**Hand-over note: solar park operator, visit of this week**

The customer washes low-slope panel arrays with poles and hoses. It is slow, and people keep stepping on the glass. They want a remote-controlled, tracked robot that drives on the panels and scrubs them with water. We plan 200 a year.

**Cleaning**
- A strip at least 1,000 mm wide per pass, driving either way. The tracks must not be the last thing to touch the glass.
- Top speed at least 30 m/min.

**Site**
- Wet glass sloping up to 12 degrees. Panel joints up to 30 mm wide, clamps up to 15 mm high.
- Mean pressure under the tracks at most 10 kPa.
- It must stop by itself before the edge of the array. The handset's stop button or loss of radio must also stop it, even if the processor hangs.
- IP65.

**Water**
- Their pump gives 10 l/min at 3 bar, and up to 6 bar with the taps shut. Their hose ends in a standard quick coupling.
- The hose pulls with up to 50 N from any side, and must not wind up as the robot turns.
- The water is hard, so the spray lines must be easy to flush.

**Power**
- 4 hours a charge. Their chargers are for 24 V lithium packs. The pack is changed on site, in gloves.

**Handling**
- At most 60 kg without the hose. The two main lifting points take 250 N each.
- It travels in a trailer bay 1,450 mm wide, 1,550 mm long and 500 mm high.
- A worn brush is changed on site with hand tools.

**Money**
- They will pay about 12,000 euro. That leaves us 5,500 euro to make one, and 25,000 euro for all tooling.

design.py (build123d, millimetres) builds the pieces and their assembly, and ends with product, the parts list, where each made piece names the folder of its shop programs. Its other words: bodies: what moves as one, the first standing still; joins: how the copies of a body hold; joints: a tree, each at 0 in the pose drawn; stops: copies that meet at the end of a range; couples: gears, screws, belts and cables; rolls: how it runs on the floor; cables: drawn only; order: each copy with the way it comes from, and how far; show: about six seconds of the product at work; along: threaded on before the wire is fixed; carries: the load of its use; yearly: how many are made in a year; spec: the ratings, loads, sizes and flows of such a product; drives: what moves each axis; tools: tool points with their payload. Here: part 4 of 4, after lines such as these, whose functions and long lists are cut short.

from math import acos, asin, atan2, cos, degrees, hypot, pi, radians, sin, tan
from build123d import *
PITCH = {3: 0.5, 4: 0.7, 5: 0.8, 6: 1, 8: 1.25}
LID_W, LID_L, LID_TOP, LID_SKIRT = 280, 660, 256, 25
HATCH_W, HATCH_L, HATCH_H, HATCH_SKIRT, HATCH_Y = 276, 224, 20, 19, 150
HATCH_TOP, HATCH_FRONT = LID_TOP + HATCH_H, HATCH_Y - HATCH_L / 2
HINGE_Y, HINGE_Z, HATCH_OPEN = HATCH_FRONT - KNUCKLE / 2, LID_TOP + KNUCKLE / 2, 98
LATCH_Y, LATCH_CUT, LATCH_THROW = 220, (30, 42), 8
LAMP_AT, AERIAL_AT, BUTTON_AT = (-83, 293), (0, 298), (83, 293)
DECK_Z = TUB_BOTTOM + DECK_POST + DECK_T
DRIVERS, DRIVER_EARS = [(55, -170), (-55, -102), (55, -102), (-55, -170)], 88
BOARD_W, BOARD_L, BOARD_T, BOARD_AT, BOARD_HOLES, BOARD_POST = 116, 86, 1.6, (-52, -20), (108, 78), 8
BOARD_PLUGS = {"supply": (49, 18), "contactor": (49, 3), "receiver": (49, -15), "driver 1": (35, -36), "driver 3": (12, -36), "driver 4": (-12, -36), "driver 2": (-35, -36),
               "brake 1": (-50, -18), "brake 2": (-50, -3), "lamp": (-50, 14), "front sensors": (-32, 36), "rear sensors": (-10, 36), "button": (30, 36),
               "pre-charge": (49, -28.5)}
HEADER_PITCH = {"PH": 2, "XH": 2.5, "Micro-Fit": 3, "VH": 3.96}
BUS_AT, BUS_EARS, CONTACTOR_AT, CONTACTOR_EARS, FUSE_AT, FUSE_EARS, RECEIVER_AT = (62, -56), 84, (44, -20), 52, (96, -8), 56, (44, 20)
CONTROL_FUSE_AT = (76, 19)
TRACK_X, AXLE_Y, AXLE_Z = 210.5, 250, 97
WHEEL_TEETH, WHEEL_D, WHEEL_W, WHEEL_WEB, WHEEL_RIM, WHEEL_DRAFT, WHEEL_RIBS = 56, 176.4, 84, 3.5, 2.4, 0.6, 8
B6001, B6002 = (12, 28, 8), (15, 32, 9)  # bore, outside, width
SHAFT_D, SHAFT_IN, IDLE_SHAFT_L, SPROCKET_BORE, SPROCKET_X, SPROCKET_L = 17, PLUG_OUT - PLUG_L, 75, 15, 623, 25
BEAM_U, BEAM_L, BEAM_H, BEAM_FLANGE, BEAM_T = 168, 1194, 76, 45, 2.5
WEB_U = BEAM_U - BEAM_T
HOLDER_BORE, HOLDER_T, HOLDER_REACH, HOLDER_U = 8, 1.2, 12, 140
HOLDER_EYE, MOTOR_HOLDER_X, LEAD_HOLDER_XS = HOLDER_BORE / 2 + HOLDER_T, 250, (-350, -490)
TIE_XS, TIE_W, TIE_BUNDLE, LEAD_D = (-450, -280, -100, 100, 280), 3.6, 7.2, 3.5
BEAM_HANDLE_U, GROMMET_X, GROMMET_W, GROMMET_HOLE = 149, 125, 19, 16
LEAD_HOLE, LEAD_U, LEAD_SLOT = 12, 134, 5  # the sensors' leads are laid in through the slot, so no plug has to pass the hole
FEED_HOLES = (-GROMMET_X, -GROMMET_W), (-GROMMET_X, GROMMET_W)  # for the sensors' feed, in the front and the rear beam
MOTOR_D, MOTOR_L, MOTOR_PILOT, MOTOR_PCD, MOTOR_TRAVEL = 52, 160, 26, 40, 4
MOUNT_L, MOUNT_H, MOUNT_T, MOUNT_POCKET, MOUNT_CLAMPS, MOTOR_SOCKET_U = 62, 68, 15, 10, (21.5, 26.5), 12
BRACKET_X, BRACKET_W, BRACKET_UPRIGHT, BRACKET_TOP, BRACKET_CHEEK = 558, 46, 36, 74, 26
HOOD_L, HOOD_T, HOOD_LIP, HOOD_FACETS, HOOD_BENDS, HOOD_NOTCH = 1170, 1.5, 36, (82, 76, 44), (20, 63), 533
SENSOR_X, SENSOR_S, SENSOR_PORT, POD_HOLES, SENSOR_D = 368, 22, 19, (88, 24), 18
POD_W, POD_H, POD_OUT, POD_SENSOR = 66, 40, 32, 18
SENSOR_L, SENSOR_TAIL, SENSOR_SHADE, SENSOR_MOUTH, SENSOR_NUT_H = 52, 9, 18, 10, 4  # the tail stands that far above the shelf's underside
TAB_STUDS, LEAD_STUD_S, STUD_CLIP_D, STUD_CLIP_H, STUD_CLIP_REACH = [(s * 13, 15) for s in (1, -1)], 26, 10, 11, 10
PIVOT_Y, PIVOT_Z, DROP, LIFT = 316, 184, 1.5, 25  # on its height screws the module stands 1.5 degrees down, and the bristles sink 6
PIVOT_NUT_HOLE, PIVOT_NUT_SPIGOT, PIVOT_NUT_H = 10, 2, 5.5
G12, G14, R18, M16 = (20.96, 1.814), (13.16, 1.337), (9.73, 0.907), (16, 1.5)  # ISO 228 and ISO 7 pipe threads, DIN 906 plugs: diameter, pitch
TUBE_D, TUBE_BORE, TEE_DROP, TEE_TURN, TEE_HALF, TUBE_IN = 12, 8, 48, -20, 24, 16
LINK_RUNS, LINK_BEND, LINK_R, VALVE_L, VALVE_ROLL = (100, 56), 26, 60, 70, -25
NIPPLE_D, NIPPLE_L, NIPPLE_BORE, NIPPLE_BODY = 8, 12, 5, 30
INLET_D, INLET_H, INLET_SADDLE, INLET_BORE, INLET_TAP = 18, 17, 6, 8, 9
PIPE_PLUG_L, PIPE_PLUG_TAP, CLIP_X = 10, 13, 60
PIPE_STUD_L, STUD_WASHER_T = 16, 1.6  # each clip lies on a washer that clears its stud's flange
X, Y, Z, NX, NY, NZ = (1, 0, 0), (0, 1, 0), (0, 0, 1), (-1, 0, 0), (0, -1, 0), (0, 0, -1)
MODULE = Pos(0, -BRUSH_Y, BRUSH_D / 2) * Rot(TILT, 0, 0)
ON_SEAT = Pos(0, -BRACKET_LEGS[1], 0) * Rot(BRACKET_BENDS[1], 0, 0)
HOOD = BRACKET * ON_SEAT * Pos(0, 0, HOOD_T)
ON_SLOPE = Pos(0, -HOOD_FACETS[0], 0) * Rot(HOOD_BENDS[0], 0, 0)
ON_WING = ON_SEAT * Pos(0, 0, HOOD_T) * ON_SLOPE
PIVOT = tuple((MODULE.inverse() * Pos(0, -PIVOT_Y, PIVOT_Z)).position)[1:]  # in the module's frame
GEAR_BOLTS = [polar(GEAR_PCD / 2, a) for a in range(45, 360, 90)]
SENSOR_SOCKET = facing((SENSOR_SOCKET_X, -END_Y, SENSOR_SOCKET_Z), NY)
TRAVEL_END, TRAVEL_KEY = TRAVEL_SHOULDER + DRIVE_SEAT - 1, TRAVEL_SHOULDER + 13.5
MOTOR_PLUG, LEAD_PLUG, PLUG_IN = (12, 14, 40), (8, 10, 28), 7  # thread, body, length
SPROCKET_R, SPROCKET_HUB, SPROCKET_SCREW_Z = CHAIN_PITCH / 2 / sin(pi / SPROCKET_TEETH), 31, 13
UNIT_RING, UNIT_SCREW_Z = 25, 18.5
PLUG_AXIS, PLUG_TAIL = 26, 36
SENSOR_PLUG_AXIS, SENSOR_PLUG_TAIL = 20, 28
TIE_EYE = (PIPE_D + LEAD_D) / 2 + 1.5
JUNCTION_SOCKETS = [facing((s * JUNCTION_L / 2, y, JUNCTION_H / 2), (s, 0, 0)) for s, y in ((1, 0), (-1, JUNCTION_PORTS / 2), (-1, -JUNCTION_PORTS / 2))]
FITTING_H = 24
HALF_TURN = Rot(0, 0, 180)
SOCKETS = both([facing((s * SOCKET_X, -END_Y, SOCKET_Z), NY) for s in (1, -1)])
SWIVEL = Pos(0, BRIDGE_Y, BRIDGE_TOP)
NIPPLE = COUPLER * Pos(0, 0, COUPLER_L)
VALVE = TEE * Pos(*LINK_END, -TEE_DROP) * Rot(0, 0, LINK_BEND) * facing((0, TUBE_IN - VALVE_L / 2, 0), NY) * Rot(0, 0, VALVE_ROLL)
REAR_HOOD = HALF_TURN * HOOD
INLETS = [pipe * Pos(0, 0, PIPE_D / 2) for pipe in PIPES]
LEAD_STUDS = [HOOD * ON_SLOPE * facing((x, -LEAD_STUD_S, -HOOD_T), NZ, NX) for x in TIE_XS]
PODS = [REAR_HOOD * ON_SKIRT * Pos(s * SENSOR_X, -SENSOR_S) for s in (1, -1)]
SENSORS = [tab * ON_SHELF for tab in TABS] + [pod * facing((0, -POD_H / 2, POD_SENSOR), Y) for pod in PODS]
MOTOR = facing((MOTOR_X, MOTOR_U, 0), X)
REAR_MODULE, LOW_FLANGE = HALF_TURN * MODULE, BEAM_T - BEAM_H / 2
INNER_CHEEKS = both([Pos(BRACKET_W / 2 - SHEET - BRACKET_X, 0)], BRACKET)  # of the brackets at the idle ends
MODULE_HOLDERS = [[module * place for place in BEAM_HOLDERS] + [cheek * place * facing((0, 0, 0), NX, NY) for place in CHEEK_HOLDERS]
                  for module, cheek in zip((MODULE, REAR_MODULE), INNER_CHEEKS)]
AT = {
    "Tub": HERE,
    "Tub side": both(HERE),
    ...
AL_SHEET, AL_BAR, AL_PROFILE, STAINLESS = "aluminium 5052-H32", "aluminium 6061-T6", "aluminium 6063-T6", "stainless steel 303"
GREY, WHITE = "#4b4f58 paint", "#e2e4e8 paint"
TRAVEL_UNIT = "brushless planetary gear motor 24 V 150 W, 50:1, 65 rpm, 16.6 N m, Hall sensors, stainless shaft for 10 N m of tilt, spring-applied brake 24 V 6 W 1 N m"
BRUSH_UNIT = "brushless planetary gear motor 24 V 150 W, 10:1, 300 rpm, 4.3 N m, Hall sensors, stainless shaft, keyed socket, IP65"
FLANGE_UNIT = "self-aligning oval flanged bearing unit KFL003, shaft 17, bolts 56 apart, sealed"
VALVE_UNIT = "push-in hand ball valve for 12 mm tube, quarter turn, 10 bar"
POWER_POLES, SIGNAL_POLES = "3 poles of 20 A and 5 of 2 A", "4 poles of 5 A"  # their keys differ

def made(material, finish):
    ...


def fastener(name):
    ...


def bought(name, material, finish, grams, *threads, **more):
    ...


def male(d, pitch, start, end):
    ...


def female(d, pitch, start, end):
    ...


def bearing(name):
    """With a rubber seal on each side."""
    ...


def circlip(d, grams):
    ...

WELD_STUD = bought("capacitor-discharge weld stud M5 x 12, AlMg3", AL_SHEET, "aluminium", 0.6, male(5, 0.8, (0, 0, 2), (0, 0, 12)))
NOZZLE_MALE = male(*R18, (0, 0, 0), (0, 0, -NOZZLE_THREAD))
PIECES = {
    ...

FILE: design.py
    "Link tube": bought("polyurethane tube 12 x 8, 10 bar", "TPU", "#1c6ff0 plastic", 9, tube=TUBE_D),
    "Valve body": bought(VALVE_UNIT, "acetal (POM)", "black plastic", 38),
    "Valve knob": bought(VALVE_UNIT, "acetal (POM)", "black plastic", 7),
    "Travel motor": bought(TRAVEL_UNIT, "steel", "black paint", 1900, *[female(5, 0.8, (*at, 0), (*at, -12)) for at in GEAR_BOLTS]),
    "Travel output": bought(TRAVEL_UNIT, "stainless steel 420", "stainless steel", 110, female(5, 0.8, (0, 0, TRAVEL_END), (0, 0, TRAVEL_END - 15))),
    "Seal carrier": made(AL_BAR, "black anodised aluminium"),
    "Shaft seal": bought("rotary shaft seal 17 x 30 x 7, type A, nbr", "rubber NBR", "black rubber", 7.4),
    "Gearhead screw": fastener("ISO4762 M5x30"),
    "Inner plate": made(AL_SHEET, GREY),
    "Member screw": fastener("ISO7380 M6x16"),
    "Side plate": made(AL_SHEET, WHITE),
    "Stop lug": made(AL_SHEET, WHITE),
    "Wheel key": bought("parallel key DIN6885 A 5 x 5 x 25, stainless", "stainless steel 316", "stainless steel", 4.7),
    "Drive hub": made(AL_BAR, "aluminium"),
    "Hub washer": made("stainless steel 304", "stainless steel"),
    "Hub screw": fastener("ISO4762 M5x16"),
    "Stub axle": made(STAINLESS, "stainless steel"),
    "Idler hub": made(AL_BAR, "aluminium"),
    "Idler axle": made(AL_BAR, "aluminium"),
    "Idler spacer": made(AL_BAR, "aluminium"),
    "Wheel half": made("PBT-GF30", "black plastic"),
    "Wheel rim": made(AL_SHEET, "aluminium"),
    "Rim screw": bought("countersunk thread-forming screw for plastics 3 x 12, stainless", "stainless steel 304", "stainless steel", 0.6, male(3, -1.34, (0, 0, -2), (0, 0, -12))),
    "Clamp ring": made(AL_SHEET, "aluminium"),
    "Wheel screw": fastener("ISO7380 M5x14"),
    "Wheel bearing inner": bearing("BEARING 6002-2RS"),
    "Wheel bearing outer": bearing("BEARING 6002-2RS"),
    "Axle nut": made(STAINLESS, "stainless steel"),
    "Axle shoe": made(AL_BAR, "aluminium"),
    "Axle washer": fastener("ISO7089 M8"),
    "Axle bolt": fastener("ISO4017 M8x20"),
    "Idler bolt": fastener("ISO4017 M8x140"),
    "Tension block": made(AL_BAR, "aluminium"),
    "Block screw": fastener("ISO7380 M4x12"),
    "Jack screw": fastener("ISO4762 M5x35"),
    "Road roller": made("acetal (POM)", "black plastic"),
    "Roller axle": made(AL_BAR, "aluminium"),
    "Roller bearing inner": bearing("BEARING 6001-2RS"),
    "Roller bearing outer": bearing("BEARING 6001-2RS"),
    "Roller circlip": circlip(B6001[0], 0.5),
    "Roller screw": fastener("ISO7380 M6x16"),
    "Track belt": bought("timing belt T10, 100 wide, endless, 1560 long, 156 teeth, with guide rib and herringbone rubber back", "rubber", "black rubber", 1450),

    "Height screw": fastener("ISO4017 M6x30"),
    "Height nut": fastener("ISO4032 M6"),
    "Pivot sleeve": made(STAINLESS, "stainless steel"),
    "Pivot screw": fastener("ISO10642 M8x45"),
    "Stop screw": fastener("ISO4762 M6x16"),
    "Arm nut": bought("self-clinching hexagon nut M8", "stainless steel 303", "stainless steel", 5, female(8, PITCH[8], (0, 0, -PIVOT_NUT_SPIGOT), (0, 0, PIVOT_NUT_H))),
    "Stop nut": fastener("ISO7040 M6"),
    "Arm": made(AL_BAR, WHITE),
    "Heel screw": fastener("ISO4017 M6x10"),
    "Sector": made(AL_SHEET, WHITE),
    "Sector washer": fastener("ISO7089 M4"),
    "Sector screw": fastener("ISO7380 M4x25"),
    "Pivot bush": bought("flanged plain bush 16 x 18 x 12, flange 24, plastic", "filled pa6 with solid lubricant", "dark grey plastic", 1.2),
    "Arm screw": fastener("ISO4762 M6x16"),
    "Front beam": made(AL_SHEET, GREY),
    "Rear beam": made(AL_SHEET, GREY),
    "Beam nut": fastener("CLINCH M5"),
    "Grommet": bought("split push-in cable grommet with a tapered lip, hole 16, bore 8, wall 2.5", "rubber EPDM", "black rubber", 2),
    "Lead grommet": bought("split push-in cable grommet with a tapered lip, hole 12, bore 8, wall 2.5", "rubber EPDM", "black rubber", 1),
    "Junction": bought("M8 sensor distributor IP67, one socket in and two out, with two fixing holes", "PA6", "black plastic", 18,
                       *[female(LEAD_PLUG[0], 1, socket.position, (socket * Pos(0, 0, -PLUG_IN)).position) for socket in JUNCTION_SOCKETS]),
    "Junction screw": fastener("ISO7380 M3x20"),
    "Junction nut": fastener("ISO10511 M3"),
    "Lead plug": bought("straight M8 plug IP67, 4 poles, keyed, moulded on its lead", "TPU", "black plastic", 4, male(LEAD_PLUG[0], 1, (0, 0, 0), (0, 0, -PLUG_IN))),
    "Cable holder": bought("nylon P-clip 8 mm, UV-stable", "PA6", "black plastic", 1, flexible=True),
    "Holder screw": fastener("ISO7380 M4x12"),
    "Holder nut": fastener("ISO10511 M4"),
    "Cable tie": bought("cable tie 3.6 x 140, UV-stable, cut to length", "PA6", "black plastic", 0.5, flexible=True),
    "Hood bracket": made(AL_SHEET, GREY),
    "Bracket seat": made(AL_SHEET, GREY),
    "Bracket foot": made(AL_SHEET, GREY),
    "Foot nut": fastener("CLINCH M5"),
    "Foot screw": fastener("ISO7380 M5x10"),
    "Bracket screw": fastener("ISO7380 M5x8"),
    "Hood": made(AL_SHEET, WHITE),
    "Hood stud": WELD_STUD,
    "Hood washer": fastener("ISO7089 M5"),
    "Hood nut": fastener("ISO7040 M5"),
    "Sensor tab": made(AL_SHEET, GREY),
    "Sensor stud": WELD_STUD,
    "Tab washer": fastener("ISO7089 M5"),
    "Tab nut": fastener("ISO7040 M5"),
    "Stud clip": bought("nylon snap-in cable clip 8 mm for an M5 weld stud, UV-stable", "PA6", "black plastic", 1.2, female(5, 0.8, (0, 0, 2), (0, 0, STUD_CLIP_H))),
    "Sensor pod": made(AL_SHEET, GREY),
    "Pod grommet": bought("split push-in cable grommet with a tapered lip, hole 12, bore 8, wall 2", "rubber EPDM", "black rubber", 1),
    "Pod screw": fastener("ISO7380 M3x8"),
    "Pod nut": fastener("ISO10511 M3"),
    "Edge sensor": bought("time-of-flight distance sensor M18 with lens shade and axial lead, 50 to 1000 mm on black, 24 V 30 mA, output 0 to 10 V, IP67", "PBT", "black plastic", 25,
                          male(SENSOR_D, 1, (0, 0, SENSOR_TAIL - 1), (0, 0, SENSOR_TAIL - SENSOR_L + SENSOR_SHADE))),
    "Sensor nut": bought("panel nut M18 x 1", "PBT", "black plastic", 1, female(SENSOR_D, 1, (0, 0, 0), (0, 0, SENSOR_NUT_H))),
    "End plate": made(AL_BAR, GREY),
    "End screw": fastener("ISO4762 M5x10"),
    "Core tube": made(AL_PROFILE, "aluminium"),
    "Core plug": made(AL_BAR, "aluminium"),
    "Drive shaft": made(STAINLESS, "stainless steel"),
    "Idle shaft": made(STAINLESS, "stainless steel"),
    "Core pin": bought("slotted spring pin ISO 8752 5 x 40, heavy duty", "stainless spring steel 301", "stainless steel", 4),
    "Bristle sleeve": bought("tufted nylon bristle brush sleeve 200 x 1150, bore 40.4, filament 0.25", "nylon bristle", "#141416 felt", 1700),
    "Sleeve screw": fastener("ISO7380 M5x16"),
    "Slinger": made("rubber EPDM", "black rubber"),
    "Flange unit": bought(FLANGE_UNIT, "zinc", "grey metal", 85),
    "Flange unit ring": bought(FLANGE_UNIT, "stainless steel 420", "stainless steel", 40, female(4, 0.7, (0, UNIT_RING / 2, UNIT_SCREW_Z), (0, SHAFT_D / 2, UNIT_SCREW_Z))),
    "Ring set screw": fastener("ISO4026 M4x4"),
    "Unit screw": fastener("ISO4762 M6x16"),
    "Brush motor": bought(BRUSH_UNIT, "steel", "black paint", 1400, *[female(5, 0.8, (0, s * MOTOR_PCD / 2, 0), (0, s * MOTOR_PCD / 2, -10)) for s in (1, -1)],
                          female(MOTOR_PLUG[0], 1, (MOTOR_SOCKET_U, 0, -MOTOR_L), (MOTOR_SOCKET_U, 0, PLUG_IN - MOTOR_L))),
    "Brush output": bought(BRUSH_UNIT, "stainless steel 420", "stainless steel", 70),
    "Motor plug": bought(f"straight motor plug IP67, {POWER_POLES}, keyed, moulded on its lead", "TPU", "black plastic", 14, male(MOTOR_PLUG[0], 1, (0, 0, 0), (0, 0, -PLUG_IN))),
    "Motor mount": made(AL_BAR, "aluminium"),
    "Motor screw": fastener("ISO10642 M5x12"),
    "Mount washer": fastener("ISO7089 M5"),
    "Mount screw": fastener("ISO4762 M5x30"),
    "Sprocket key": bought("parallel key DIN6885 A 5 x 5 x 20, stainless", "stainless steel 316", "stainless steel", 3.7),
    "Sprocket": bought("sprocket 06B-1, 14 teeth, hub 31 x 25, bore 15, keyway 5", "steel C45", "zinc steel", 125,
                       female(5, 0.8, (0, SPROCKET_HUB / 2, SPROCKET_SCREW_Z), (0, SPROCKET_BORE / 2, SPROCKET_SCREW_Z))),
    "Sprocket set screw": fastener("ISO4026 M5x8"),
    "Chain": bought("roller chain 06B-1, simplex, 42 pitches, stainless", "stainless steel 304", "stainless steel", 158),
    "Cover back": made(AL_SHEET, WHITE),
    "Cover post": bought("male-female hexagon standoff M5 x 55 + 8, 8 across flats", "stainless steel 303", "stainless steel", 22,
                         male(5, 0.8, (0, 0, -1.2), (0, 0, -8)), female(5, 0.8, (0, 0, 55), (0, 0, 43))),
    "Cover band": made(AL_SHEET, WHITE),
    "Cover face": made(AL_SHEET, WHITE),
    "Cover screw": fastener("ISO7380 M5x12"),
    "Front spray pipe": made(AL_PROFILE, WHITE),
    "Rear spray pipe": made(AL_PROFILE, WHITE),
    "Pipe inlet": made(AL_BAR, WHITE),
    "Pipe plug": bought("hexagon socket pipe plug DIN 906 M16 x 1.5", "stainless steel 303", "stainless steel", 12, male(*M16, (0, 0, 0), (0, 0, -PIPE_PLUG_L))),
    "Hose fitting": bought("push-in fitting G1/4, 12 mm tube, straight, 10 bar", "brass", "nickel", 36, male(*G14, (0, 0, 0), (0, 0, -7))),
    "Nozzle stem": made(AL_BAR, WHITE),
    "Deflector nozzle": bought("deflector flat fan nozzle R1/8, 120 degrees, 0.8 l/min at 3 bar, with strainer", "stainless steel 303", "stainless steel", 13, NOZZLE_MALE),
    "Nozzle boss": made(AL_BAR, WHITE),
    "Nozzle": bought("flat fan nozzle R1/8, 120 degrees, 0.6 l/min at 3 bar, with strainer", "stainless steel 303", "stainless steel", 10, NOZZLE_MALE),
    "Pipe clip": bought("nylon P-clip 20 mm, 12 wide, M5", "PA6", "white plastic", 2, flexible=True),
    "Clip washer": fastener("ISO7089 M5"),
    "Clip screw": fastener("ISO7380 M5x16"),
    "Clip nut": fastener("ISO7040 M5"),
    "Pipe stud": bought("weld stud M5 x 16, ISO 13918 PT, AlMg3", AL_SHEET, "aluminium", 0.8, male(5, 0.8, (0, 0, 2), (0, 0, PIPE_STUD_L))),
    "Stud washer": fastener("ISO7089 M8"),
    "Handle backing": made(AL_SHEET, "aluminium"),
    "Handle screw": fastener("ISO7380 M6x16"),
}
for piece_name, entry in PIECES.items():
    if "bought" not in entry:
        entry["folder"] = piece_name.lower().replace(" ", "_")


def of(name, *numbers):
    """The names of those copies, or of all."""
    return [f"{name}-{k}" for k in numbers or range(1, len(AT[name]) + 1)]


def share(side, *names, part=slice(None)):
    """The copies on one track or one module: 0 is right or front, 1 left or rear."""
    return [copy for name in names for copy in of(name)[side * len(AT[name]) // 2:(side + 1) * len(AT[name]) // 2][part]]


def every(*names):
    return [copy for name in names for copy in of(name)]


def place_of(copy):
    name, number = copy.rsplit("-", 1)
    return AT[name][int(number) - 1]


def point(place, at=(0, 0, 0)):
    return [round(v, 3) + 0.0 for v in (place * Pos(*at)).position]


def way(place, axis=Z):
    return [round(b - a, 5) + 0.0 for a, b in zip(place.position, (place * Pos(*axis)).position)]


TRACKS, ENDS, TURNS = ("right", "left"), ("front", "rear"), (Location(), HALF_TURN)
FIRST, SECOND = slice(0, 1), slice(1, 2)
OWN_PIECES = (  # what only the front, and only the rear module has
    every("Front beam", "Front spray pipe", "Sensor tab", "Sensor stud", "Tab washer", "Tab nut", "Stud clip", "Nozzle stem", "Deflector nozzle")
    + of("Pipe clip", 1, 2) + of("Clip washer", 1, 2) + of("Clip screw") + of("Clip nut", 1, 2),
    every("Rear beam", "Rear spray pipe", "Sensor pod", "Pod grommet", "Pod screw", "Pod nut", "Nozzle boss", "Nozzle", "Cable tie")
    + every("Pipe stud", "Stud washer") + of("Pipe clip")[2:] + of("Clip washer")[2:] + of("Clip nut")[2:])


def wheel_parts(side, k):
    """The halves of the drive wheel (0) or the idler (1), then their rims, rings and screws."""
    return [share(side, name, part=slice(n * k, n * (k + 1))) for name, n in (("Wheel half", 2), ("Wheel rim", 2), ("Rim screw", 8), ("Clamp ring", 2), ("Wheel screw", 8))]


def handle_parts(number):
    return of("Handle", number), of("Handle backing", number), of("Handle screw", 2 * number - 1, 2 * number)


def hinge(name, on, moves, place, axis=Z, **more):
    return {"name": name, "type": "hinge", "on": on, "moves": moves, "at": point(place), "axis": way(place, axis), **more}


bodies, joints, couples, stops, drives = {"frame": of("Tub")}, [], [], [], []
for side, track in enumerate(TRACKS):
    halves = wheel_parts(side, 0)[0]
    bodies[f"{track} drive wheel"] = [*share(side, "Travel output", "Wheel key", "Drive hub", "Hub washer", "Hub screw"), *sum(wheel_parts(side, 0), []),
                                      *share(side, "Wheel bearing outer", part=FIRST)]
    bodies[f"{track} idler"] = [*share(side, "Idler hub"), *sum(wheel_parts(side, 1), []), *share(side, "Wheel bearing outer", part=slice(1, 3))]
    joints.append(hinge(f"{track} track", "frame", f"{track} drive wheel", Pos(point(TURNS[side], (TRACK_X, -AXLE_Y, AXLE_Z))), X))
    joints.append(hinge(f"{track} idler", "frame", f"{track} idler", Pos(point(TURNS[side], (TRACK_X, AXLE_Y, AXLE_Z))), X))
    couples.append({"follows": f"{track} idler", "drive": f"{track} track", "between": [wheel_parts(side, 1)[0][0], halves[0]], "belt": share(side, "Track belt")[0]})
    drives.append({"joint": f"{track} track", "by": share(side, "Travel motor", "Travel output"), "rated": 16.6, "peak": 33.2, "speed": 360, "brake": True})
    for k, roller in enumerate(share(side, "Road roller")):
        name = f"{track} roller {k + 1}"
        bodies[name] = [roller, *share(side, "Roller bearing outer", part=slice(2 * k, 2 * k + 2))]
        joints.append(hinge(name, "frame", name, Pos(point(place_of(roller), (0, 0, WHEEL_W / 2))), X))
        couples.append({"follows": name, "drive": f"{track} track", "between": [roller, halves[0]], "belt": share(side, "Track belt")[0]})
for side, end in enumerate(ENDS):
    module = TURNS[side] * MODULE
    bodies[f"{end} module"] = OWN_PIECES[side] + sum(handle_parts(3 + side), []) + share(
        side, "Arm", "Heel screw", "Sector", "Sector washer", "Sector screw", "Pivot bush", "Arm screw", "Beam nut", "Hood bracket", "Bracket seat", "Bracket foot",
        "Foot nut", "Foot screw", "Bracket screw", "Hood", "Hood stud", "Hood washer", "Hood nut", "Cable holder", "Holder screw", "Holder nut", "Edge sensor", "Sensor nut",
        "End plate", "End screw", "Flange unit", "Unit screw", "Brush motor", "Motor plug", "Motor mount", "Motor screw", "Mount washer", "Mount screw", "Chain",
        "Cover back", "Cover post", "Cover band", "Cover face", "Cover screw", "Pipe inlet", "Pipe plug", "Hose fitting",
        "Grommet", "Lead grommet", "Junction", "Junction screw", "Junction nut", "Lead plug")
    bodies[f"{end} brush"] = [*share(side, "Core tube", "Core plug", "Drive shaft", "Idle shaft", "Core pin", "Bristle sleeve", "Sleeve screw", "Slinger"),
                              *share(side, "Flange unit ring", "Ring set screw"), *share(side, "Sprocket", "Sprocket key", "Sprocket set screw", part=FIRST)]
    bodies[f"{end} motor shaft"] = share(side, "Brush output") + share(side, "Sprocket", "Sprocket key", "Sprocket set screw", part=SECOND)
    # The module hangs on its height screws, so that its weight goes to the tracks; an obstacle lifts it. The bristles are drawn straight, just touching
    joints.append(hinge(f"{end} float", "frame", f"{end} module", module * Pos(0, *PIVOT), NX, range=[-DROP, LIFT], holds_by="load"))
    joints.append(hinge(f"{end} brush", f"{end} module", f"{end} brush", module, X))
    joints.append(hinge(f"{end} brush motor", f"{end} module", f"{end} motor shaft", module * MOTOR))
    couples.append({"follows": f"{end} brush", "drive": f"{end} brush motor", "between": share(side, "Sprocket"), "belt": share(side, "Chain")[0]})
    drives.append({"joint": f"{end} brush motor", "by": share(side, "Brush motor", "Brush output"), "rated": 4.3, "peak": 9, "speed": 1800})
    stops.append({"joint": f"{end} float", "at": -DROP, "between": share(side, "Heel screw", "Height screw", part=FIRST)})
    stops.append({"joint": f"{end} float", "at": LIFT, "between": share(side, "Sector", "Stop screw", part=FIRST)})
bodies["hatch"] = every("Hatch", "Hatch gasket", "Hinge moving leaf", "Hinge screw", "Hinge nut", "Latch body")
bodies["latch"], bodies["swivel"], bodies["valve knob"], bodies["coupler"] = of("Latch slide"), of("Swivel spindle"), of("Valve knob"), of("Hose nipple")
joints += [
    # The rear hose lies over the hatch: its nipple comes out of the coupler by hand, and is laid behind the hatch, before that is opened. Both halves shut as they part
    {"name": "coupler", "type": "slide", "on": "frame", "moves": "coupler", "at": point(NIPPLE), "axis": way(NIPPLE), "range": [0, HATCH_L + 76], "loose": True},
    hinge("hatch", "frame", "hatch", Pos(0, HINGE_Y, HINGE_Z), X, range=[0, HATCH_OPEN], after={"latch": LATCH_THROW}, holds_by=of("Hinge fixed leaf", 1) + of("Hinge moving leaf", 1)),
    {"name": "latch", "type": "slide", "on": "hatch", "moves": "latch", "at": [0, LATCH_Y, HATCH_TOP], "axis": list(NY), "range": [0, LATCH_THROW],
     "holds_by": every("Latch body", "Latch slide")},
    hinge("swivel", "frame", "swivel", SWIVEL),
    hinge("valve", "frame", "valve knob", VALVE, X, range=[0, 90], holds_by=every("Valve body", "Valve knob"))]


def joined(kind, copies, *hosts):
    """Shares the copies out evenly among the hosts."""
    return [[copy, hosts[k * len(hosts) // len(copies)], kind] for k, copy in enumerate(copies)]


BEAMS, PIPE_COPIES = every("Front beam", "Rear beam"), every("Front spray pipe", "Rear spray pipe")
RIM_HOSTS = 3 * of("Tub side", 1) + 3 * of("Tub side", 2) + 4 * of("Tub")
joins = [
    *joined("weld", of("Tub side"), "Tub-1"), *joined("weld", of("Coaming"), "Lid-1"), *joined("weld", of("Stop lug"), *of("Side plate")),
    *joined("weld", of("Cover face"), *of("Cover band")), *joined("weld", of("Hood stud"), *of("Hood")), *joined("weld", of("Pipe inlet"), *PIPE_COPIES),
    *joined("weld", of("Sensor stud"), "Hood-1"), *joined("weld", of("Nozzle stem"), PIPE_COPIES[0]), *joined("weld", of("Nozzle boss"), PIPE_COPIES[1]),
    *joined("weld", of("Bracket seat"), *of("Hood bracket")), *joined("weld", of("Bracket foot"), *of("Hood bracket")), *joined("weld", of("Pipe stud"), "Hood-2"),
    # The sheet flows into an undercut of each clinch nut and standoff; their shanks are drawn plain
    *joined("press", of("Socket nut"), "Tub-1"), *joined("press", of("Leaf nut"), "Lid-1"), *joined("press", of("Foot nut"), *BEAMS),
    *joined("press", of("Rim nut"), *RIM_HOSTS), *joined("press", of("Deck standoff"), "Tub-1"), *joined("press", of("Bridge nut"), "Lid-1"),
    *joined("press", of("Beam nut"), *BEAMS), *joined("press", of("Arm nut"), *[f"Side plate-{k}" for k in (1, 2, 2, 1)]),
    *joined("press", of("Shaft seal"), *of("Seal carrier")),
    *joined("press", of("Roller bearing outer"), *of("Road roller")), *joined("press", of("Roller bearing inner"), *of("Roller axle")),
    *joined("press", of("Wheel bearing outer"), *[hub for side in (0, 1) for hub in share(side, "Drive hub", "Idler hub", "Idler hub")]),
    *joined("press", of("Wheel bearing inner", 2, 3, 5, 6), *of("Idler axle")),
    *joined("press", of("Pivot bush"), *of("Arm")), *joined("press", of("Core pin"), *of("Core plug")),
    *joined("press", of("Slinger"), *[shaft for side in (0, 1) for shaft in share(side, "Drive shaft", "Idle shaft")]),
    # Collets grip the tube, and contact springs hold the battery's plug; each lets go by hand
    *joined("press", of("Link tube"), "Tee-1"), *joined("press", of("Valve body"), "Link tube-1"), *joined("press", of("Battery plug"), "Battery-1"),
    *joined("glue", of("Rating plate"), "Tub-1"), *joined("glue", of("Lid gasket"), "Tub side-1"), *joined("glue", of("Hatch gasket"), "Hatch-1"),
    *joined("glue", of("Battery pad"), "Battery tray-1"), *joined("glue", every("Receiver", "Control fuse"), "Deck-1"), *joined("glue", of("Core plug"), *of("Core tube")),
    *joined("snap", of("Latch body"), "Hatch-1"), *joined("snap", of("Grommet"), *BEAMS), *joined("snap", of("Lead grommet"), *BEAMS),
    *joined("snap", of("Pod grommet"), *of("Sensor pod")), *joined("snap", of("Roller circlip"), *of("Roller axle")),
    *joined("tie", of("Battery strap"), "Battery tray-1"),  # it passes the tray's slots and closes on itself with hook and loop
    *joined("tie", of("Cable tie"), PIPE_COPIES[1]), *joined("clamp", of("Pipe clip"), *2 * PIPE_COPIES[:1], *4 * PIPE_COPIES[1:])]


# ---- Order of assembly
OUT_OF_BOX = (0, 0, 220)


def put(copies, axis=Z, travel=30, *further):
    """Each copy comes in from that side of its own frame, after any further moves: one step for each direction."""
    ways = {}
    for copy in copies:
        ways.setdefault(tuple(round(v, 4) + 0.0 for v in way(place_of(copy), axis)), []).append(copy)
    if further:
        return [{"put": some, "path": [[travel * v for v in direction], *map(list, further)]} for direction, some in ways.items()]
    return [{"put": some, "from": list(direction), "travel": travel} for direction, some in ways.items()]


def put_unit(copies, axis, travel):
    """The parts of one bought unit go in together."""
    return [{"put": copies, "from": way(place_of(copies[0]), axis), "travel": travel}]


def first(copies):
    return [{"put": copies}]


def laid(copies, how):
    return [{"put": [copy], "in_place": how} for copy in copies]


def group(name, steps, direction, travel):
    return [{"group": name, "steps": steps}, {"put": [f"@{name}"], "from": list(direction), "travel": travel}]


def bearing_steps(side, kind, part):
    return [step for pair in zip(share(side, f"{kind} bearing inner", part=part), share(side, f"{kind} bearing outer", part=part)) for step in put_unit(list(pair), Z, 40)]


def put_inside(copies, travel):
    """Down through the open top of the box, then under its rim."""
    return [step for copy in copies for step in put([copy], Z, travel, [-round(v / 4) for v in tuple(place_of(copy).position)[:2]] + [0], OUT_OF_BOX)]


def tension_steps(side, part):
    return put(share(side, "Tension block", part=part)) + put(share(side, "Block screw", part=slice(2 * part.start, 2 * part.stop)))


def handle_steps(number, inside, out):
    handle, backing, screws = handle_parts(number)
    return put(handle) + put(backing, Z, inside, out) + put(screws, Z, inside, out)


def half_steps(side, wheel, k):
    """The outer (0) or the inner half (1) of a wheel, with its rim, ring and screws."""
    half, rim, rim_screws, ring, screws = [copies[k * len(copies) // 2:(k + 1) * len(copies) // 2] for copies in wheel_parts(side, wheel)]
    return group(half[0].lower(), first(half) + put(rim) + put(rim_screws), way(place_of(half[0])), 70) + put(ring, Z, 60) + put(screws, Z, 60)


def track_steps(side):
    track, out = TRACKS[side], way(TURNS[side], X)
    plate = first(share(side, "Inner plate")) + tension_steps(side, FIRST)
    for k, (roller, axle) in enumerate(zip(share(side, "Road roller"), share(side, "Roller axle"))):
        pair = slice(2 * k, 2 * k + 2)
        parts = first([roller]) + put([axle], Z, 120) + bearing_steps(side, "Roller", pair) + put(share(side, "Roller circlip", part=pair))
        plate += group(f"{track} roller {k + 1}", parts, out, 30)
    plate += put(share(side, "Roller screw", part=slice(0, 5)))
    drive_wheel, idler = [first(share(side, hub)) + half_steps(side, k, 1) for k, hub in enumerate(("Drive hub", "Idler hub"))]
    drive_wheel += put(share(side, "Hub washer"), Z, 70) + bearing_steps(side, "Wheel", FIRST)
    idler += put(share(side, "Idler axle"), Z, 120) + bearing_steps(side, "Wheel", slice(1, 3)) + put(share(side, "Idler spacer"))
    ends = [slice(side, side + 1), slice(3 - side, 4 - side)]
    side_plate = first(share(side, "Side plate")) + put(share(side, "Stop lug"), X) + tension_steps(side, SECOND)
    for name in ("Arm nut", "Stop screw", "Stop nut"):
        side_plate += put([copy for end in ends for copy in of(name)[end]])
    return [
        {"put": share(side, "Travel motor", "Travel output"), "path": [[-80 * v for v in out], list(OUT_OF_BOX)]},
        *group(f"{track} seal", first(share(side, "Seal carrier")) + put(share(side, "Shaft seal")), out, 70),
        *group(f"{track} inner plate", plate, out, 130), *put(share(side, "Gearhead screw"), Z, 50), *put(share(side, "Member screw"), Z, 120),
        *put(share(side, "Wheel key"), Z, 20), *group(f"{track} drive wheel", drive_wheel, out, 110), *put(share(side, "Hub screw"), Z, 75), *put(share(side, "Stub axle")),
        *group(f"{track} idler", idler, out, 60),
        *put(share(side, "Track belt"), Z, 130), *half_steps(side, 0, 0), *half_steps(side, 1, 0),  # the outer halves shut the belt's rib in
        *group(f"{track} side plate", side_plate, out, 40), *put(share(side, "Roller screw", part=slice(5, 10)) + share(side, "Rod end screw")),
        *put(share(side, "Axle washer", part=FIRST)), *put(share(side, "Axle bolt")),  # belt slack: the stub is pushed toward the near end of the track, through its play, and clamped
        *put(share(side, "Axle shoe")), *put(share(side, "Axle nut"), NY, 180), *put(share(side, "Axle washer", part=SECOND)), *put(share(side, "Idler bolt"), Z, 150),
        *put(share(side, "Jack screw"), Z, 60)]  # only now do the jack screws tension the belt; then the idler bolt is tightened


def pipe_steps(side):
    sockets, nozzles = (("Nozzle stem", "Deflector nozzle"), ("Nozzle boss", "Nozzle"))[side]
    welded = first(PIPE_COPIES[side:side + 1]) + put(share(side, "Pipe inlet")) + put(of(sockets))  # then straightened and coated
    return (welded + put(share(side, "Pipe plug")) + put(of(nozzles)) + put(share(side, "Hose fitting"))
            + laid([copy for copy in OWN_PIECES[side] if copy.startswith(("Pipe clip", "Cable tie"))], "opened"))


def holder_steps(side, part, *out):
    holders, screws, nuts = [share(side, name, part=part) for name in ("Cable holder", "Holder screw", "Holder nut")]
    return put(holders, Z, 5, *out) + put(screws) + put(nuts, Z, 10, *out)


def module_steps(side):
    end, module = ENDS[side], TURNS[side] * MODULE
    along, up, mouth = way(module, X), way(TURNS[side] * HOOD), way(module, (0, -60, 0))
    steps = first(BEAMS[side:side + 1]) + put(share(side, "Beam nut"), Z, 50) + put(share(side, "Foot nut"), Z, 5, mouth) + handle_steps(3 + side, 20, mouth)
    steps += put(share(side, "Grommet", "Lead grommet")) + holder_steps(side, slice(0, 3), mouth)
    steps += group(f"{end} junction", first(share(side, "Junction")) + put(share(side, "Lead plug")), mouth, 60)
    steps += put(share(side, "Junction screw")) + put(share(side, "Junction nut"), Z, 10, mouth)
    hood = first(share(side, "Hood")) + put(share(side, "Hood stud"))
    # Each sensor goes in tail first: its lead, with a plug of 10, passes the shelf's hole and the upper nut ahead of it
    if side == 0:
        steps += group("front pipe", pipe_steps(0), way(module, Y), 40) + put(of("Clip washer", 1, 2)) + put(of("Clip screw")) + put(of("Clip nut", 1, 2))
        hood += put(of("Sensor stud")) + put(of("Stud clip"))
        for k, tab in enumerate(of("Sensor tab")):
            parts = first([tab]) + put(of("Edge sensor", 1 + k), NZ, 40) + put(of("Sensor nut", 1 + 2 * k), Z, 20) + put(of("Sensor nut", 2 + 2 * k), Z, SENSOR_L)
            hood += group(f"tab {k + 1}", parts, way(HOOD, NZ), 70)
        hood += put(of("Tab washer")) + put(of("Tab nut"))
    else:
        hood += put(of("Pipe stud")) + put(of("Stud washer"))
        hood += group("rear pipe", pipe_steps(1), way(REAR_HOOD * ON_SLOPE, NZ), 70) + put(of("Clip washer")[2:]) + put(of("Clip nut")[2:])
        for k, pod in enumerate(of("Sensor pod")):
            parts = first([pod]) + put(of("Pod grommet", 1 + k), Z, 40) + put(of("Edge sensor", 3 + k), NZ, 40)
            parts += put(of("Sensor nut", 5 + 2 * k), Z, SENSOR_TAIL, way(PODS[k], (0, 0, 40))) + put(of("Sensor nut", 6 + 2 * k), Z, SENSOR_L)
            hood += group(f"pod {k + 1}", parts, way(PODS[k]), 30)
        hood += put(of("Pod screw")) + put(of("Pod nut"), Z, 10, way(PODS[0], (0, -60, 0)))
    for k, arm in enumerate(share(side, "Arm")):
        pair = slice(2 * k, 2 * k + 2)
        parts = first([arm]) + put(share(side, "Sector")[k:k + 1], (NZ, Z)[k]) + put(share(side, "Pivot bush", part=pair))
        parts += put(share(side, "Sector washer", part=pair)) + put(share(side, "Sector screw", part=pair)) + put(share(side, "Heel screw")[k:k + 1])
        steps += group(f"{end} arm {k + 1}", parts, way(module, Y), 40)
    steps += put(share(side, "Arm screw"), Z, 60)
    for k, part in enumerate((FIRST, SECOND)):
        welded = first(share(side, "Hood bracket", part=part)) + put(share(side, "Bracket seat", part=part)) + put(share(side, "Bracket foot", part=part), NY, 40)
        if k:
            welded += holder_steps(side, slice(3, 5), way(INNER_CHEEKS[side], (0, 0, -60)))
        steps += group(f"{end} bracket {k + 1}", welded, way(module), 80)
    steps += put(share(side, "Foot screw"), Z, 80) + put(share(side, "Bracket screw"))
    steps += group(f"{end} hood", hood, up, 60) + put(share(side, "Hood washer")) + put(share(side, "Hood nut"))
    roller = first(share(side, "Core tube")) + put(share(side, "Core plug"), Z, 40) + put(share(side, "Drive shaft", "Idle shaft"), Z, 40) + put(share(side, "Core pin"), Z, 50)
    roller += put(share(side, "Bristle sleeve"), NZ, 1300) + put(share(side, "Sleeve screw"), Z, 100) + put(share(side, "Slinger"), Z, 80)
    motor = first(share(side, "Motor mount")) + put_unit(share(side, "Brush motor", "Brush output"), NZ, 60) + put(share(side, "Motor screw")) + put(share(side, "Motor plug"))
    drive_end = first(share(side, "End plate", part=FIRST)) + put(share(side, "Cover back"), Z, 50) + group(f"{end} motor", motor, along, 260)
    drive_end += put(share(side, "Mount washer")) + put(share(side, "Mount screw"))  # tightened once the chain is on
    steps += group(f"{end} drive end", drive_end, along, 260) + put(share(side, "End screw", part=slice(0, 2))) + group(f"{end} roller", roller, way(module, NX), 1300)
    steps += put(share(side, "End plate", part=SECOND), NZ, 50) + put(share(side, "End screw", part=slice(2, 4)))
    for part in (FIRST, SECOND):
        steps += put_unit(share(side, "Flange unit", "Flange unit ring", part=part), Z, 60)
    steps += put(share(side, "Unit screw")) + put(share(side, "Ring set screw"), Z, 15) + put(share(side, "Sprocket key"), Z, 12)
    steps += put(share(side, "Sprocket")) + put(share(side, "Sprocket set screw"), Z, 15)
    steps += laid(share(side, "Chain"), "wound") + put(share(side, "Cover post"))
    steps += group(f"{end} cover", first(share(side, "Cover band")) + put(share(side, "Cover face"), Z, 80), along, 80) + put(share(side, "Cover screw"))
    return [*put(share(side, "Height nut")), *put(share(side, "Height screw")), *group(f"{end} module", steps, way(TURNS[side], NY), 160),
            *put(share(side, "Pivot sleeve"), Z, 40), *put(share(side, "Pivot screw"), Z, 50)]


deck_steps = [*first(of("Deck")), *put(every("Motor driver", "Distribution block", "Contactor", "Fuse holder", "Control fuse", "Receiver", "Board standoff"), Z, 60),
              *put(of("Gear screw"), Z, 60), *put(of("Controller board"), Z, 60), *put(of("Board screw"), Z, 60)]
hatch_steps = [*first(of("Hatch")), *put(of("Hatch gasket"), NZ), {"put": every("Latch body", "Latch slide"), "path": [[0, 0, 19], [0, -17, 0], [0, 0, 30]]},
               *[step for k in (1, 2) for step in put_unit(of("Hinge fixed leaf", k) + of("Hinge moving leaf", k), NY, 20)], *put(of("Hinge screw")),
               *put(of("Hinge nut"), Z, 8)]
bridge_steps = [*first(of("Swivel bridge")), *put_unit(every("Swivel body", "Swivel spindle"), Z, 30), *put(of("Tee"), NZ, 100), *put(of("Link tube"), NY, 40), *put(of("Hose coupler")),
                *put_unit(every("Valve body", "Valve knob"), Z, 30)]
lid_steps = [*first(of("Lid")), *put(of("Coaming")), *put(every("Bridge nut", "Leaf nut")), *put(every("Lamp", "Aerial", "Power button"), Z, 40),
             *put(every("Lamp nut", "Aerial nut", "Button nut"), Z, 40),
             {"group": "hatch", "steps": hatch_steps}, {"put": ["@hatch"], "path": [[0, -7, 0], [0, 0, 40]]}, *put(of("Leaf screw")),
             *group("bridge", bridge_steps, Z, 30), *put(of("Bridge screw"))]
order = [
    # the box
    *first(of("Tub")), *put(of("Tub side"), X), *put_inside(every("Rim nut", "Socket nut"), 10), *put(of("Deck standoff"), NZ),
    *put(of("Rating plate")), *put(of("Cross member"), NZ),
    *put(of("Floor screw", 1, 2, 3, 4, 5, 8), Z, 220), *put(every("Sensor socket", "Vent")), *put_inside(every("Sensor socket nut", "Vent nut"), 20),
    *handle_steps(1, 40, OUT_OF_BOX), *handle_steps(2, 40, OUT_OF_BOX), *put(of("Cross rod")), *put_inside(of("Rod screw"), 18),
    # the running gear
    *track_steps(0), *track_steps(1),
    # the electrics and the lid
    *put(of("Battery tray"), Z, 220), *put(of("Floor screw", 6, 7), Z, 220), *put(of("Battery pad"), Z, 220),
    *group("deck", deck_steps, Z, 220), *put(of("Deck screw"), Z, 220), *put(every("Socket", "Signal socket")), *put(of("Socket screw")), *put(of("Socket cap")),
    *put(of("Battery"), Z, 220), *laid(of("Battery strap"), "threaded"), *put(of("Battery plug"), Z, 40),
    *put(of("Lid gasket")), *put(of("Lid spacer")), *group("lid", lid_steps, Z, 60), *put(of("Lid screw")), *put(every("Cable plug", "Signal plug", "Sensor plug"), Z, 12),
    # the brush modules
    *module_steps(0), *module_steps(1), *put(of("Hose nipple"), Z, 20)]


# ---- Cables and hoses
def cable(d, finish, start, between, end):
    """start and end are (body, point, direction); the points between lie on the body that they name, or on the first."""
    stations = [start, *[p if isinstance(p[0], str) else (start[0], p) for p in between], end]
    spots = [Vector(*s[1]) for s in stations]
    ways = [Vector(*s[2]) if len(s) > 2 else (spots[k] - spots[k - 1]).normalized() + (spots[k + 1] - spots[k]).normalized() for k, s in enumerate(stations)]
    return {"d": d, "finish": finish, "through": [[s[0], [round(v, 1) for v in s[1]], [round(v, 3) + 0.0 for v in w.normalized()]] for s, w in zip(stations, ways)]}


def lead(d, finish, start, between, end, out=Z, into=NZ):
    return cable(d, finish, ("frame", start, out), between, ("frame", end, into))


def on(body, place, at=(0, 0, 0), heading=None):
    return (body, point(place, at), way(place, heading)) if heading else (body, point(place, at))


def arch(d, finish, start, end):
    """From one terminal up and over to another."""
    span, top = hypot(end[0] - start[0], end[1] - start[1]), max(start[2], end[2])
    up, down = [[("frame", (*at[:2], top), heading)] * (top - at[2] > 10) for at, heading in ((start, Z), (end, NZ))]
    return lead(d, finish, start, [*up, ((start[0] + end[0]) / 2, (start[1] + end[1]) / 2, top + min(span / 2, 70)), *down], end)


def plug(name, pole=0):
    return (BOARD_AT[0] + BOARD_PLUGS[name][0], BOARD_AT[1] + BOARD_PLUGS[name][1] + pole, DECK_Z + BOARD_POST + BOARD_T)


def terminal(driver, x, y):
    return (DRIVERS[driver][0] + x, DRIVERS[driver][1] + y, DECK_Z + 32)


def socket_back(k):
    return point(SOCKETS[k], (0, 0, -14))


def held(body, holder, heading, aside=0):
    return on(body, holder, (0, HOLDER_REACH + aside, HOLDER_EYE), heading)


def module_feed(d, side, start, hole, loop, *onward):
    """From a plug on the box, round a loop of slack and through a grommet into the beam."""
    body, module = f"{ENDS[side]} module", TURNS[side] * MODULE
    inside = [on(body, module, (hole[0], u, hole[1]), NY) for u in (BEAM_U + 3, WEB_U - 3)]
    return cable(d, BLACK, start, [*loop, *inside, *onward[:-1]], onward[-1])


def plug_tail(place):
    return on("frame", place, (0, -PLUG_TAIL, PLUG_AXIS), NY)


def motor_feed(side, loop):
    body = f"{ENDS[side]} module"
    return module_feed(7, side, plug_tail(AT["Cable plug"][side]), (GROMMET_X, GROMMET_W), loop, on(body, TURNS[side] * MODULE, (GROMMET_X + 24, 140, 14), (1, 0, -0.3)),
                       held(body, MODULE_HOLDERS[side][0], X), on(body, AT["Motor plug"][side], (0, 0, MOTOR_PLUG[2]), NZ))

def sensor_lead(side, k):
    """From the distributor along the floor of the beam, up inside the bracket and along the hood, into the sensor's tail."""
    body, module, holders, cheek = f"{ENDS[side]} module", TURNS[side] * MODULE, MODULE_HOLDERS[side], INNER_CHEEKS[side]
    aside, x, sensor = (1 - 2 * k) * (LEAD_D / 2 + 0.1), -HOLDER_EYE, SENSORS[2 * side + k]
    beam = [held(body, holder, NX, aside) for holder in holders[1:3]] + [on(body, module, (-540, 143 + aside, -16))]
    rise = [on(body, module, (-BRACKET_X, LEAD_U + aside, BEAM_H / 2 + w), Z) for w in (-8, 4)]
    bracket = [held(body, holders[3], X, aside), on(body, cheek * ON_SEAT, (x, -8, aside - 11)), on(body, cheek * ON_SEAT, (x, -70, aside - 14)), held(body, holders[4], NX, -aside)]
    if side:
        hood = [on(body, cheek * ON_WING, (4, -50, aside - 19))] + [on(body, tie, (TIE_EYE, aside, 0), Z) for tie in AT["Cable tie"][:1 if k else None]]
        hood += [on(body, PODS[k], (-20, 0, -21), X), on(body, PODS[k], (0, 0, -HOOD_T), Z), on(body, PODS[k], (0, 0, POD_SENSOR + SENSOR_TAIL - POD_H / 2), Z)]
    else:
        hood = [on(body, cheek * ON_WING, (14, -44, aside - 20), X)] + [on(body, clip, (0, STUD_CLIP_REACH + aside, STUD_CLIP_H / 2), NX) for clip in LEAD_STUDS[:1 if k else None]]
        hood += [on(body, sensor, (-12, 0, SENSOR_TAIL + 12), X)]
    return cable(LEAD_D, BLACK, on(body, AT["Lead plug"][3 * side + 1 + k], (0, 0, LEAD_PLUG[2]), Z), beam + rise + bracket + hood, on(body, sensor, (0, 0, SENSOR_TAIL), NZ))


RED, BLACK, SIGNAL, BLUE = "red plastic", "black rubber", "grey plastic", "#1c6ff0 plastic"
PLUS, MINUS = [point(AT["Battery plug"][0], (x, -9, 9)) for x in (7, -7)]
FUSE_IN, FUSE_OUT = [(FUSE_AT[0], FUSE_AT[1] + y, DECK_Z + 22) for y in (16, -16)]
CONTROL_IN, CONTROL_OUT = [(CONTROL_FUSE_AT[0], CONTROL_FUSE_AT[1] + y, DECK_Z + 18) for y in (10, -10)]
STUD_IN, STUD_OUT = [(CONTACTOR_AT[0] + x, CONTACTOR_AT[1], DECK_Z + 52) for x in (11, -11)]
BUS_WAYS = [(BUS_AT[0] + x, BUS_AT[1] - 6, DECK_Z + 22) for x in (-31, 4, -20, 16, -8, 31)]  # plus in, four ways out, minus in
MOTOR_LEADS, BRAKE_LEADS = [[point(motor, (y, 35, -122)) for motor in AT["Travel motor"]] for y in (4, -5)]
# Rails. Pack 24 V (21 to 29.4), 80 A: 110 A plug, 70 A fuse, 80 A contactor and 100 A block in 10 mm2; from its 20 A fuses twin 2.5 mm2 to each driver.
#   Each driver limits its motor to 16 A, so the four draw 64 A at most, and 31 A (750 W) at their rating.
#   Control 24 V, 1 A: from ahead of the main fuse through a 3 A fuse to the board, and there through the power button. 5 V, 1 A: the board's converter, for processor and receiver.
# Drivers 1 and 2: right and left travel motor, held to 60 rpm by the controller (7.8 A, 16 A peak; three phases and Hall sensors in one 7 mm cable). Their brakes (0.25 A each) hang on one output of the board.
# Drivers 3 and 4: front and rear brush motor (7.8 A, 16 A peak; phases on the 20 A poles, Hall sensors on the others), by the front right and the rear left socket.
# Pre-charge: the board feeds the block's 3 A way from behind the stop relay, through a switch, 18 ohms and a diode, and measures the block's voltage. That fills the drivers' 4 mF
#   in 0.3 s with 1.6 A at most. The contactor closes only within 3.5 V of the pack (70 A at most), at switch-on and after every stop; if 1 s passes first, the board gives up.
# Edge sensors: four filtered analogue inputs of the board, read every 5 ms. Each pair meets in a distributor in its beam: the front pair by the M12 socket, the rear pair by the rear signal socket.
#   They float with the hoods and measure over the whole swing (front 180 to 530, rear 130 to 375), so the controller follows the reading: the float adds 45 in 20 ms at most.
#   An edge is a jump outward of over 50 in that time, which lasts for 40 of travel (longer than a joint between panels). A reading under 100 or over 600, no return or a broken lead
#   stops travel too.
# Lamp and contactor coil: two outputs of the board. The coil and the brakes are fed through the receiver's stop relay, and the contactor's auxiliary contact reports back.
# The power button, the handset's stop button and loss of radio each drop the contactor, which cuts all four drives, and let the brakes close, without the processor.
#   A watchdog resets a hung processor, which does the same.
# Plugs at the board: each lead has a housing of its own, but for the two brakes on their one output. Supply JST VH, 2 ways; pre-charge Molex Micro-Fit, 2;
#   lamp JST PH, 2; front sensors PH, 4; driver 3 PH, 5; driver 4 PH, 6; rear sensors PH, 7;
#   brakes JST XH, 2; button XH, 3; driver 1 XH, 4; receiver XH, 5; contactor XH, 6, with the middle two empty; driver 2 XH, 7.
#   Drivers and sensors use four ways each, and the rest stay empty. A wide plug doesn't enter a narrow socket, so no two leads can change places.
cables = [
    cable(TUBE_D, BLUE, on("frame", VALVE, (0, 0, VALVE_L / 2), Z), [(-11, -295, 294), (-3, -352, 283)], on("front module", INLETS[0], (0, 0, INLET_H + FITTING_H), NZ)),
    cable(TUBE_D, BLUE, on("coupler", NIPPLE, (0, 0, NIPPLE_BODY), Z),
          [*[("frame", at) for at in ((23, 88, 308), (7, 170, 339), (1, 270, 371), (-1, 390, 402))], ("rear module", (0, 545, 403)), ("rear module", (0, 662, 338))],
          on("rear module", INLETS[1], (0, 0, INLET_H + FITTING_H), NZ)),
    lead(6, RED, PLUS, [(76, 50, 224), (94, 14, 160)], FUSE_IN, NY),
    lead(6, BLACK, MINUS, [(58, 40, 224), (84, -44, 170)], BUS_WAYS[5], NY),
    arch(6, RED, FUSE_OUT, STUD_IN), arch(6, RED, STUD_OUT, BUS_WAYS[0]),
    *[arch(5, BLACK, BUS_WAYS[1 + k], terminal(k, -16, -22)) for k in range(4)],
    arch(3, RED, (FUSE_IN[0] + 7, *FUSE_IN[1:]), CONTROL_IN), arch(2, RED, CONTROL_OUT, plug("supply", -HEADER_PITCH["VH"] / 2)),
    arch(2, BLACK, (BUS_AT[0] + 25, BUS_AT[1] + 6, DECK_Z + 22), plug("supply", HEADER_PITCH["VH"] / 2)),
    arch(3, RED, plug("pre-charge"), (BUS_AT[0] - 25, BUS_AT[1] + 6, DECK_Z + 22)),
    arch(4, SIGNAL, plug("contactor"), (CONTACTOR_AT[0] - 10, CONTACTOR_AT[1] + 12, DECK_Z + 42)),
    *[arch(3, SIGNAL, plug(f"driver {k + 1}"), terminal(k, 0, 22)) for k in range(4)],
    arch(4, SIGNAL, plug("receiver"), (RECEIVER_AT[0] - 16, RECEIVER_AT[1], DECK_Z + 14)),
    arch(7, BLACK, terminal(0, 16, -22), MOTOR_LEADS[0]), arch(3, SIGNAL, plug("brake 1"), BRAKE_LEADS[0]),
    lead(7, BLACK, terminal(1, 16, -22), [(-70, -85, 160), (-122, 30, 160), (-126, 110, 160), (-124, 205, 165), (-60, 248, 185)], MOTOR_LEADS[1]),
    lead(3, SIGNAL, plug("brake 2"), [(-118, 20, 130), (-126, 110, 140), (-124, 215, 145), (-60, 257, 170)], BRAKE_LEADS[1]),
    lead(7, BLACK, terminal(2, 16, -22), [(84, -175, 185), (90, -260, 203)], socket_back(0), into=NY),
    lead(3, SIGNAL, plug("front sensors"), [(-60, -20, 182), (-60, -230, 190), (-45, -288, 140), (-45, -294, 108)], point(SENSOR_SOCKET, (0, 0, -15)), into=NY),
    lead(7, BLACK, terminal(3, 16, -22), [(-70, -140, 180), (-120, 20, 186), (-122, 205, 192), (-95, 275, 200)], socket_back(2), into=Y),
    lead(3, SIGNAL, plug("rear sensors"), [(-30, 28, 160), (100, 42, 182), (122, 90, 182), (122, 215, 185), (94, 280, 201)], socket_back(3), into=Y),
    lead(4, SIGNAL, plug("lamp"), [(-112, 30, 172), (-114, 210, 176), (-90, 275, 180)], (*LAMP_AT, LID_TOP - 30), into=Z),
    lead(4, SIGNAL, plug("button"), [(5, 28, 145), (100, 42, 160), (125, 90, 162), (125, 215, 165), (92, 275, 178)], (*BUTTON_AT, LID_TOP - 32), into=Z),
    lead(3, BLACK, (RECEIVER_AT[0] + 16, RECEIVER_AT[1], DECK_Z + 14), [(90, 34, 128), (120, 80, 132), (124, 150, 135), (120, 222, 148), (25, 285, 195)], (*AERIAL_AT, LID_TOP - 14), into=Z),
    motor_feed(0, [(119, -346, 141), (148, -340, 168), (140, -357, 202)]), motor_feed(1, [(-120, 350, 267), (-149, 346, 240), (-140, 358, 208)]),
    module_feed(5, 0, on("frame", AT["Sensor plug"][0], (SENSOR_PLUG_TAIL, 0, SENSOR_PLUG_AXIS), X), FEED_HOLES[0], [(-106, -348, 86), (-134, -349, 104), (-128, -355, 144)],
                on("front module", MODULE, (-141, 146, -23), (-1, 0, -0.4)), on("front module", AT["Lead plug"][0], (0, 0, LEAD_PLUG[2]), NZ)),
    module_feed(5, 1, plug_tail(AT["Signal plug"][0]), FEED_HOLES[1], [(108, 350, 266), (129, 346, 244), (127, 360, 210)], on("rear module", REAR_MODULE, (-GROMMET_X, 143, 0), NZ),
                on("rear module", AT["Lead plug"][3], (0, 0, LEAD_PLUG[2]), NZ)),
    *[sensor_lead(side, k) for side in (0, 1) for k in (0, 1)],
]

product = {
    "name": "Tracked solar panel cleaning robot",
    "yearly": 200,
    "pieces": PIECES,
    "bodies": bodies,
    "joins": joins,
    "joints": joints,
    "stops": stops,
    "couples": couples,
    "drives": drives,
    "rolls": {"along": list(NY), "wheels": [[f"{track} track", *wheel_parts(side, 0)[0]] for side, track in enumerate(TRACKS)]},
    "cables": cables,
    "order": order,
    "show": [
        {"light": True, "seconds": 0.3},
        {"move": {"front float": 15, "rear float": 15}, "seconds": 0.8},
        {"move": {"front float": 0, "rear float": 0, "front brush motor": -360, "rear brush motor": -360}, "seconds": 0.8},
        {"move": {"roll": 600, "front brush motor": -2880, "rear brush motor": -2880, "swivel": 90}, "seconds": 2.2, "steady": True},
        {"move": {"roll": 0, "front brush motor": -5400, "rear brush motor": -5400, "swivel": 0}, "seconds": 2.2, "steady": True}],
    "tools": [{"on": "Swivel spindle-1", "at": point(SWIVEL, (0, 0, 74)), "payload_kg": 5}],
    "carries": [{"on": of("Swivel spindle"), "newtons": 50, "way": list(Y)}],
    "spec": {
        "grams": 46000,
        "volts": 24, "watts": 180, "ip": 65, "run_hours": 4,  # the mean in cleaning: 55 W a brush, 25 W a track, 20 W for brakes and control; the pack holds 720 Wh
        "loads": [{"on": handle, "newtons": 250, "way": list(Z)} for handle in of("Handle", 1, 2)] + [{"in": pipe, "bar": 6} for pipe in PIPE_COPIES],
        "flows": [{"of": "water", "bar": 6, "in": point(SWIVEL, (0, 0, 70)), "out": point(VALVE, (0, 0, VALVE_L / 2 - 4)), "open": {"valve": 0}, "shut": {"valve": 90}, "bore": 7},
                  {"of": "water", "bar": 6, "in": point(SWIVEL, (0, 0, 70)), "out": point(NIPPLE, (0, 0, NIPPLE_BODY - 4)), "bore": 1},
                  *[{"of": "water", "bar": 6, "in": point(inlet, (0, 0, INLET_H + FITTING_H - 4)), "out": point(nozzle, (0, 0, 3)), "bore": 1}
                    for inlet, nozzle in zip(INLETS, (AT["Deflector nozzle"][0], AT["Nozzle"][-1]))]]},
}
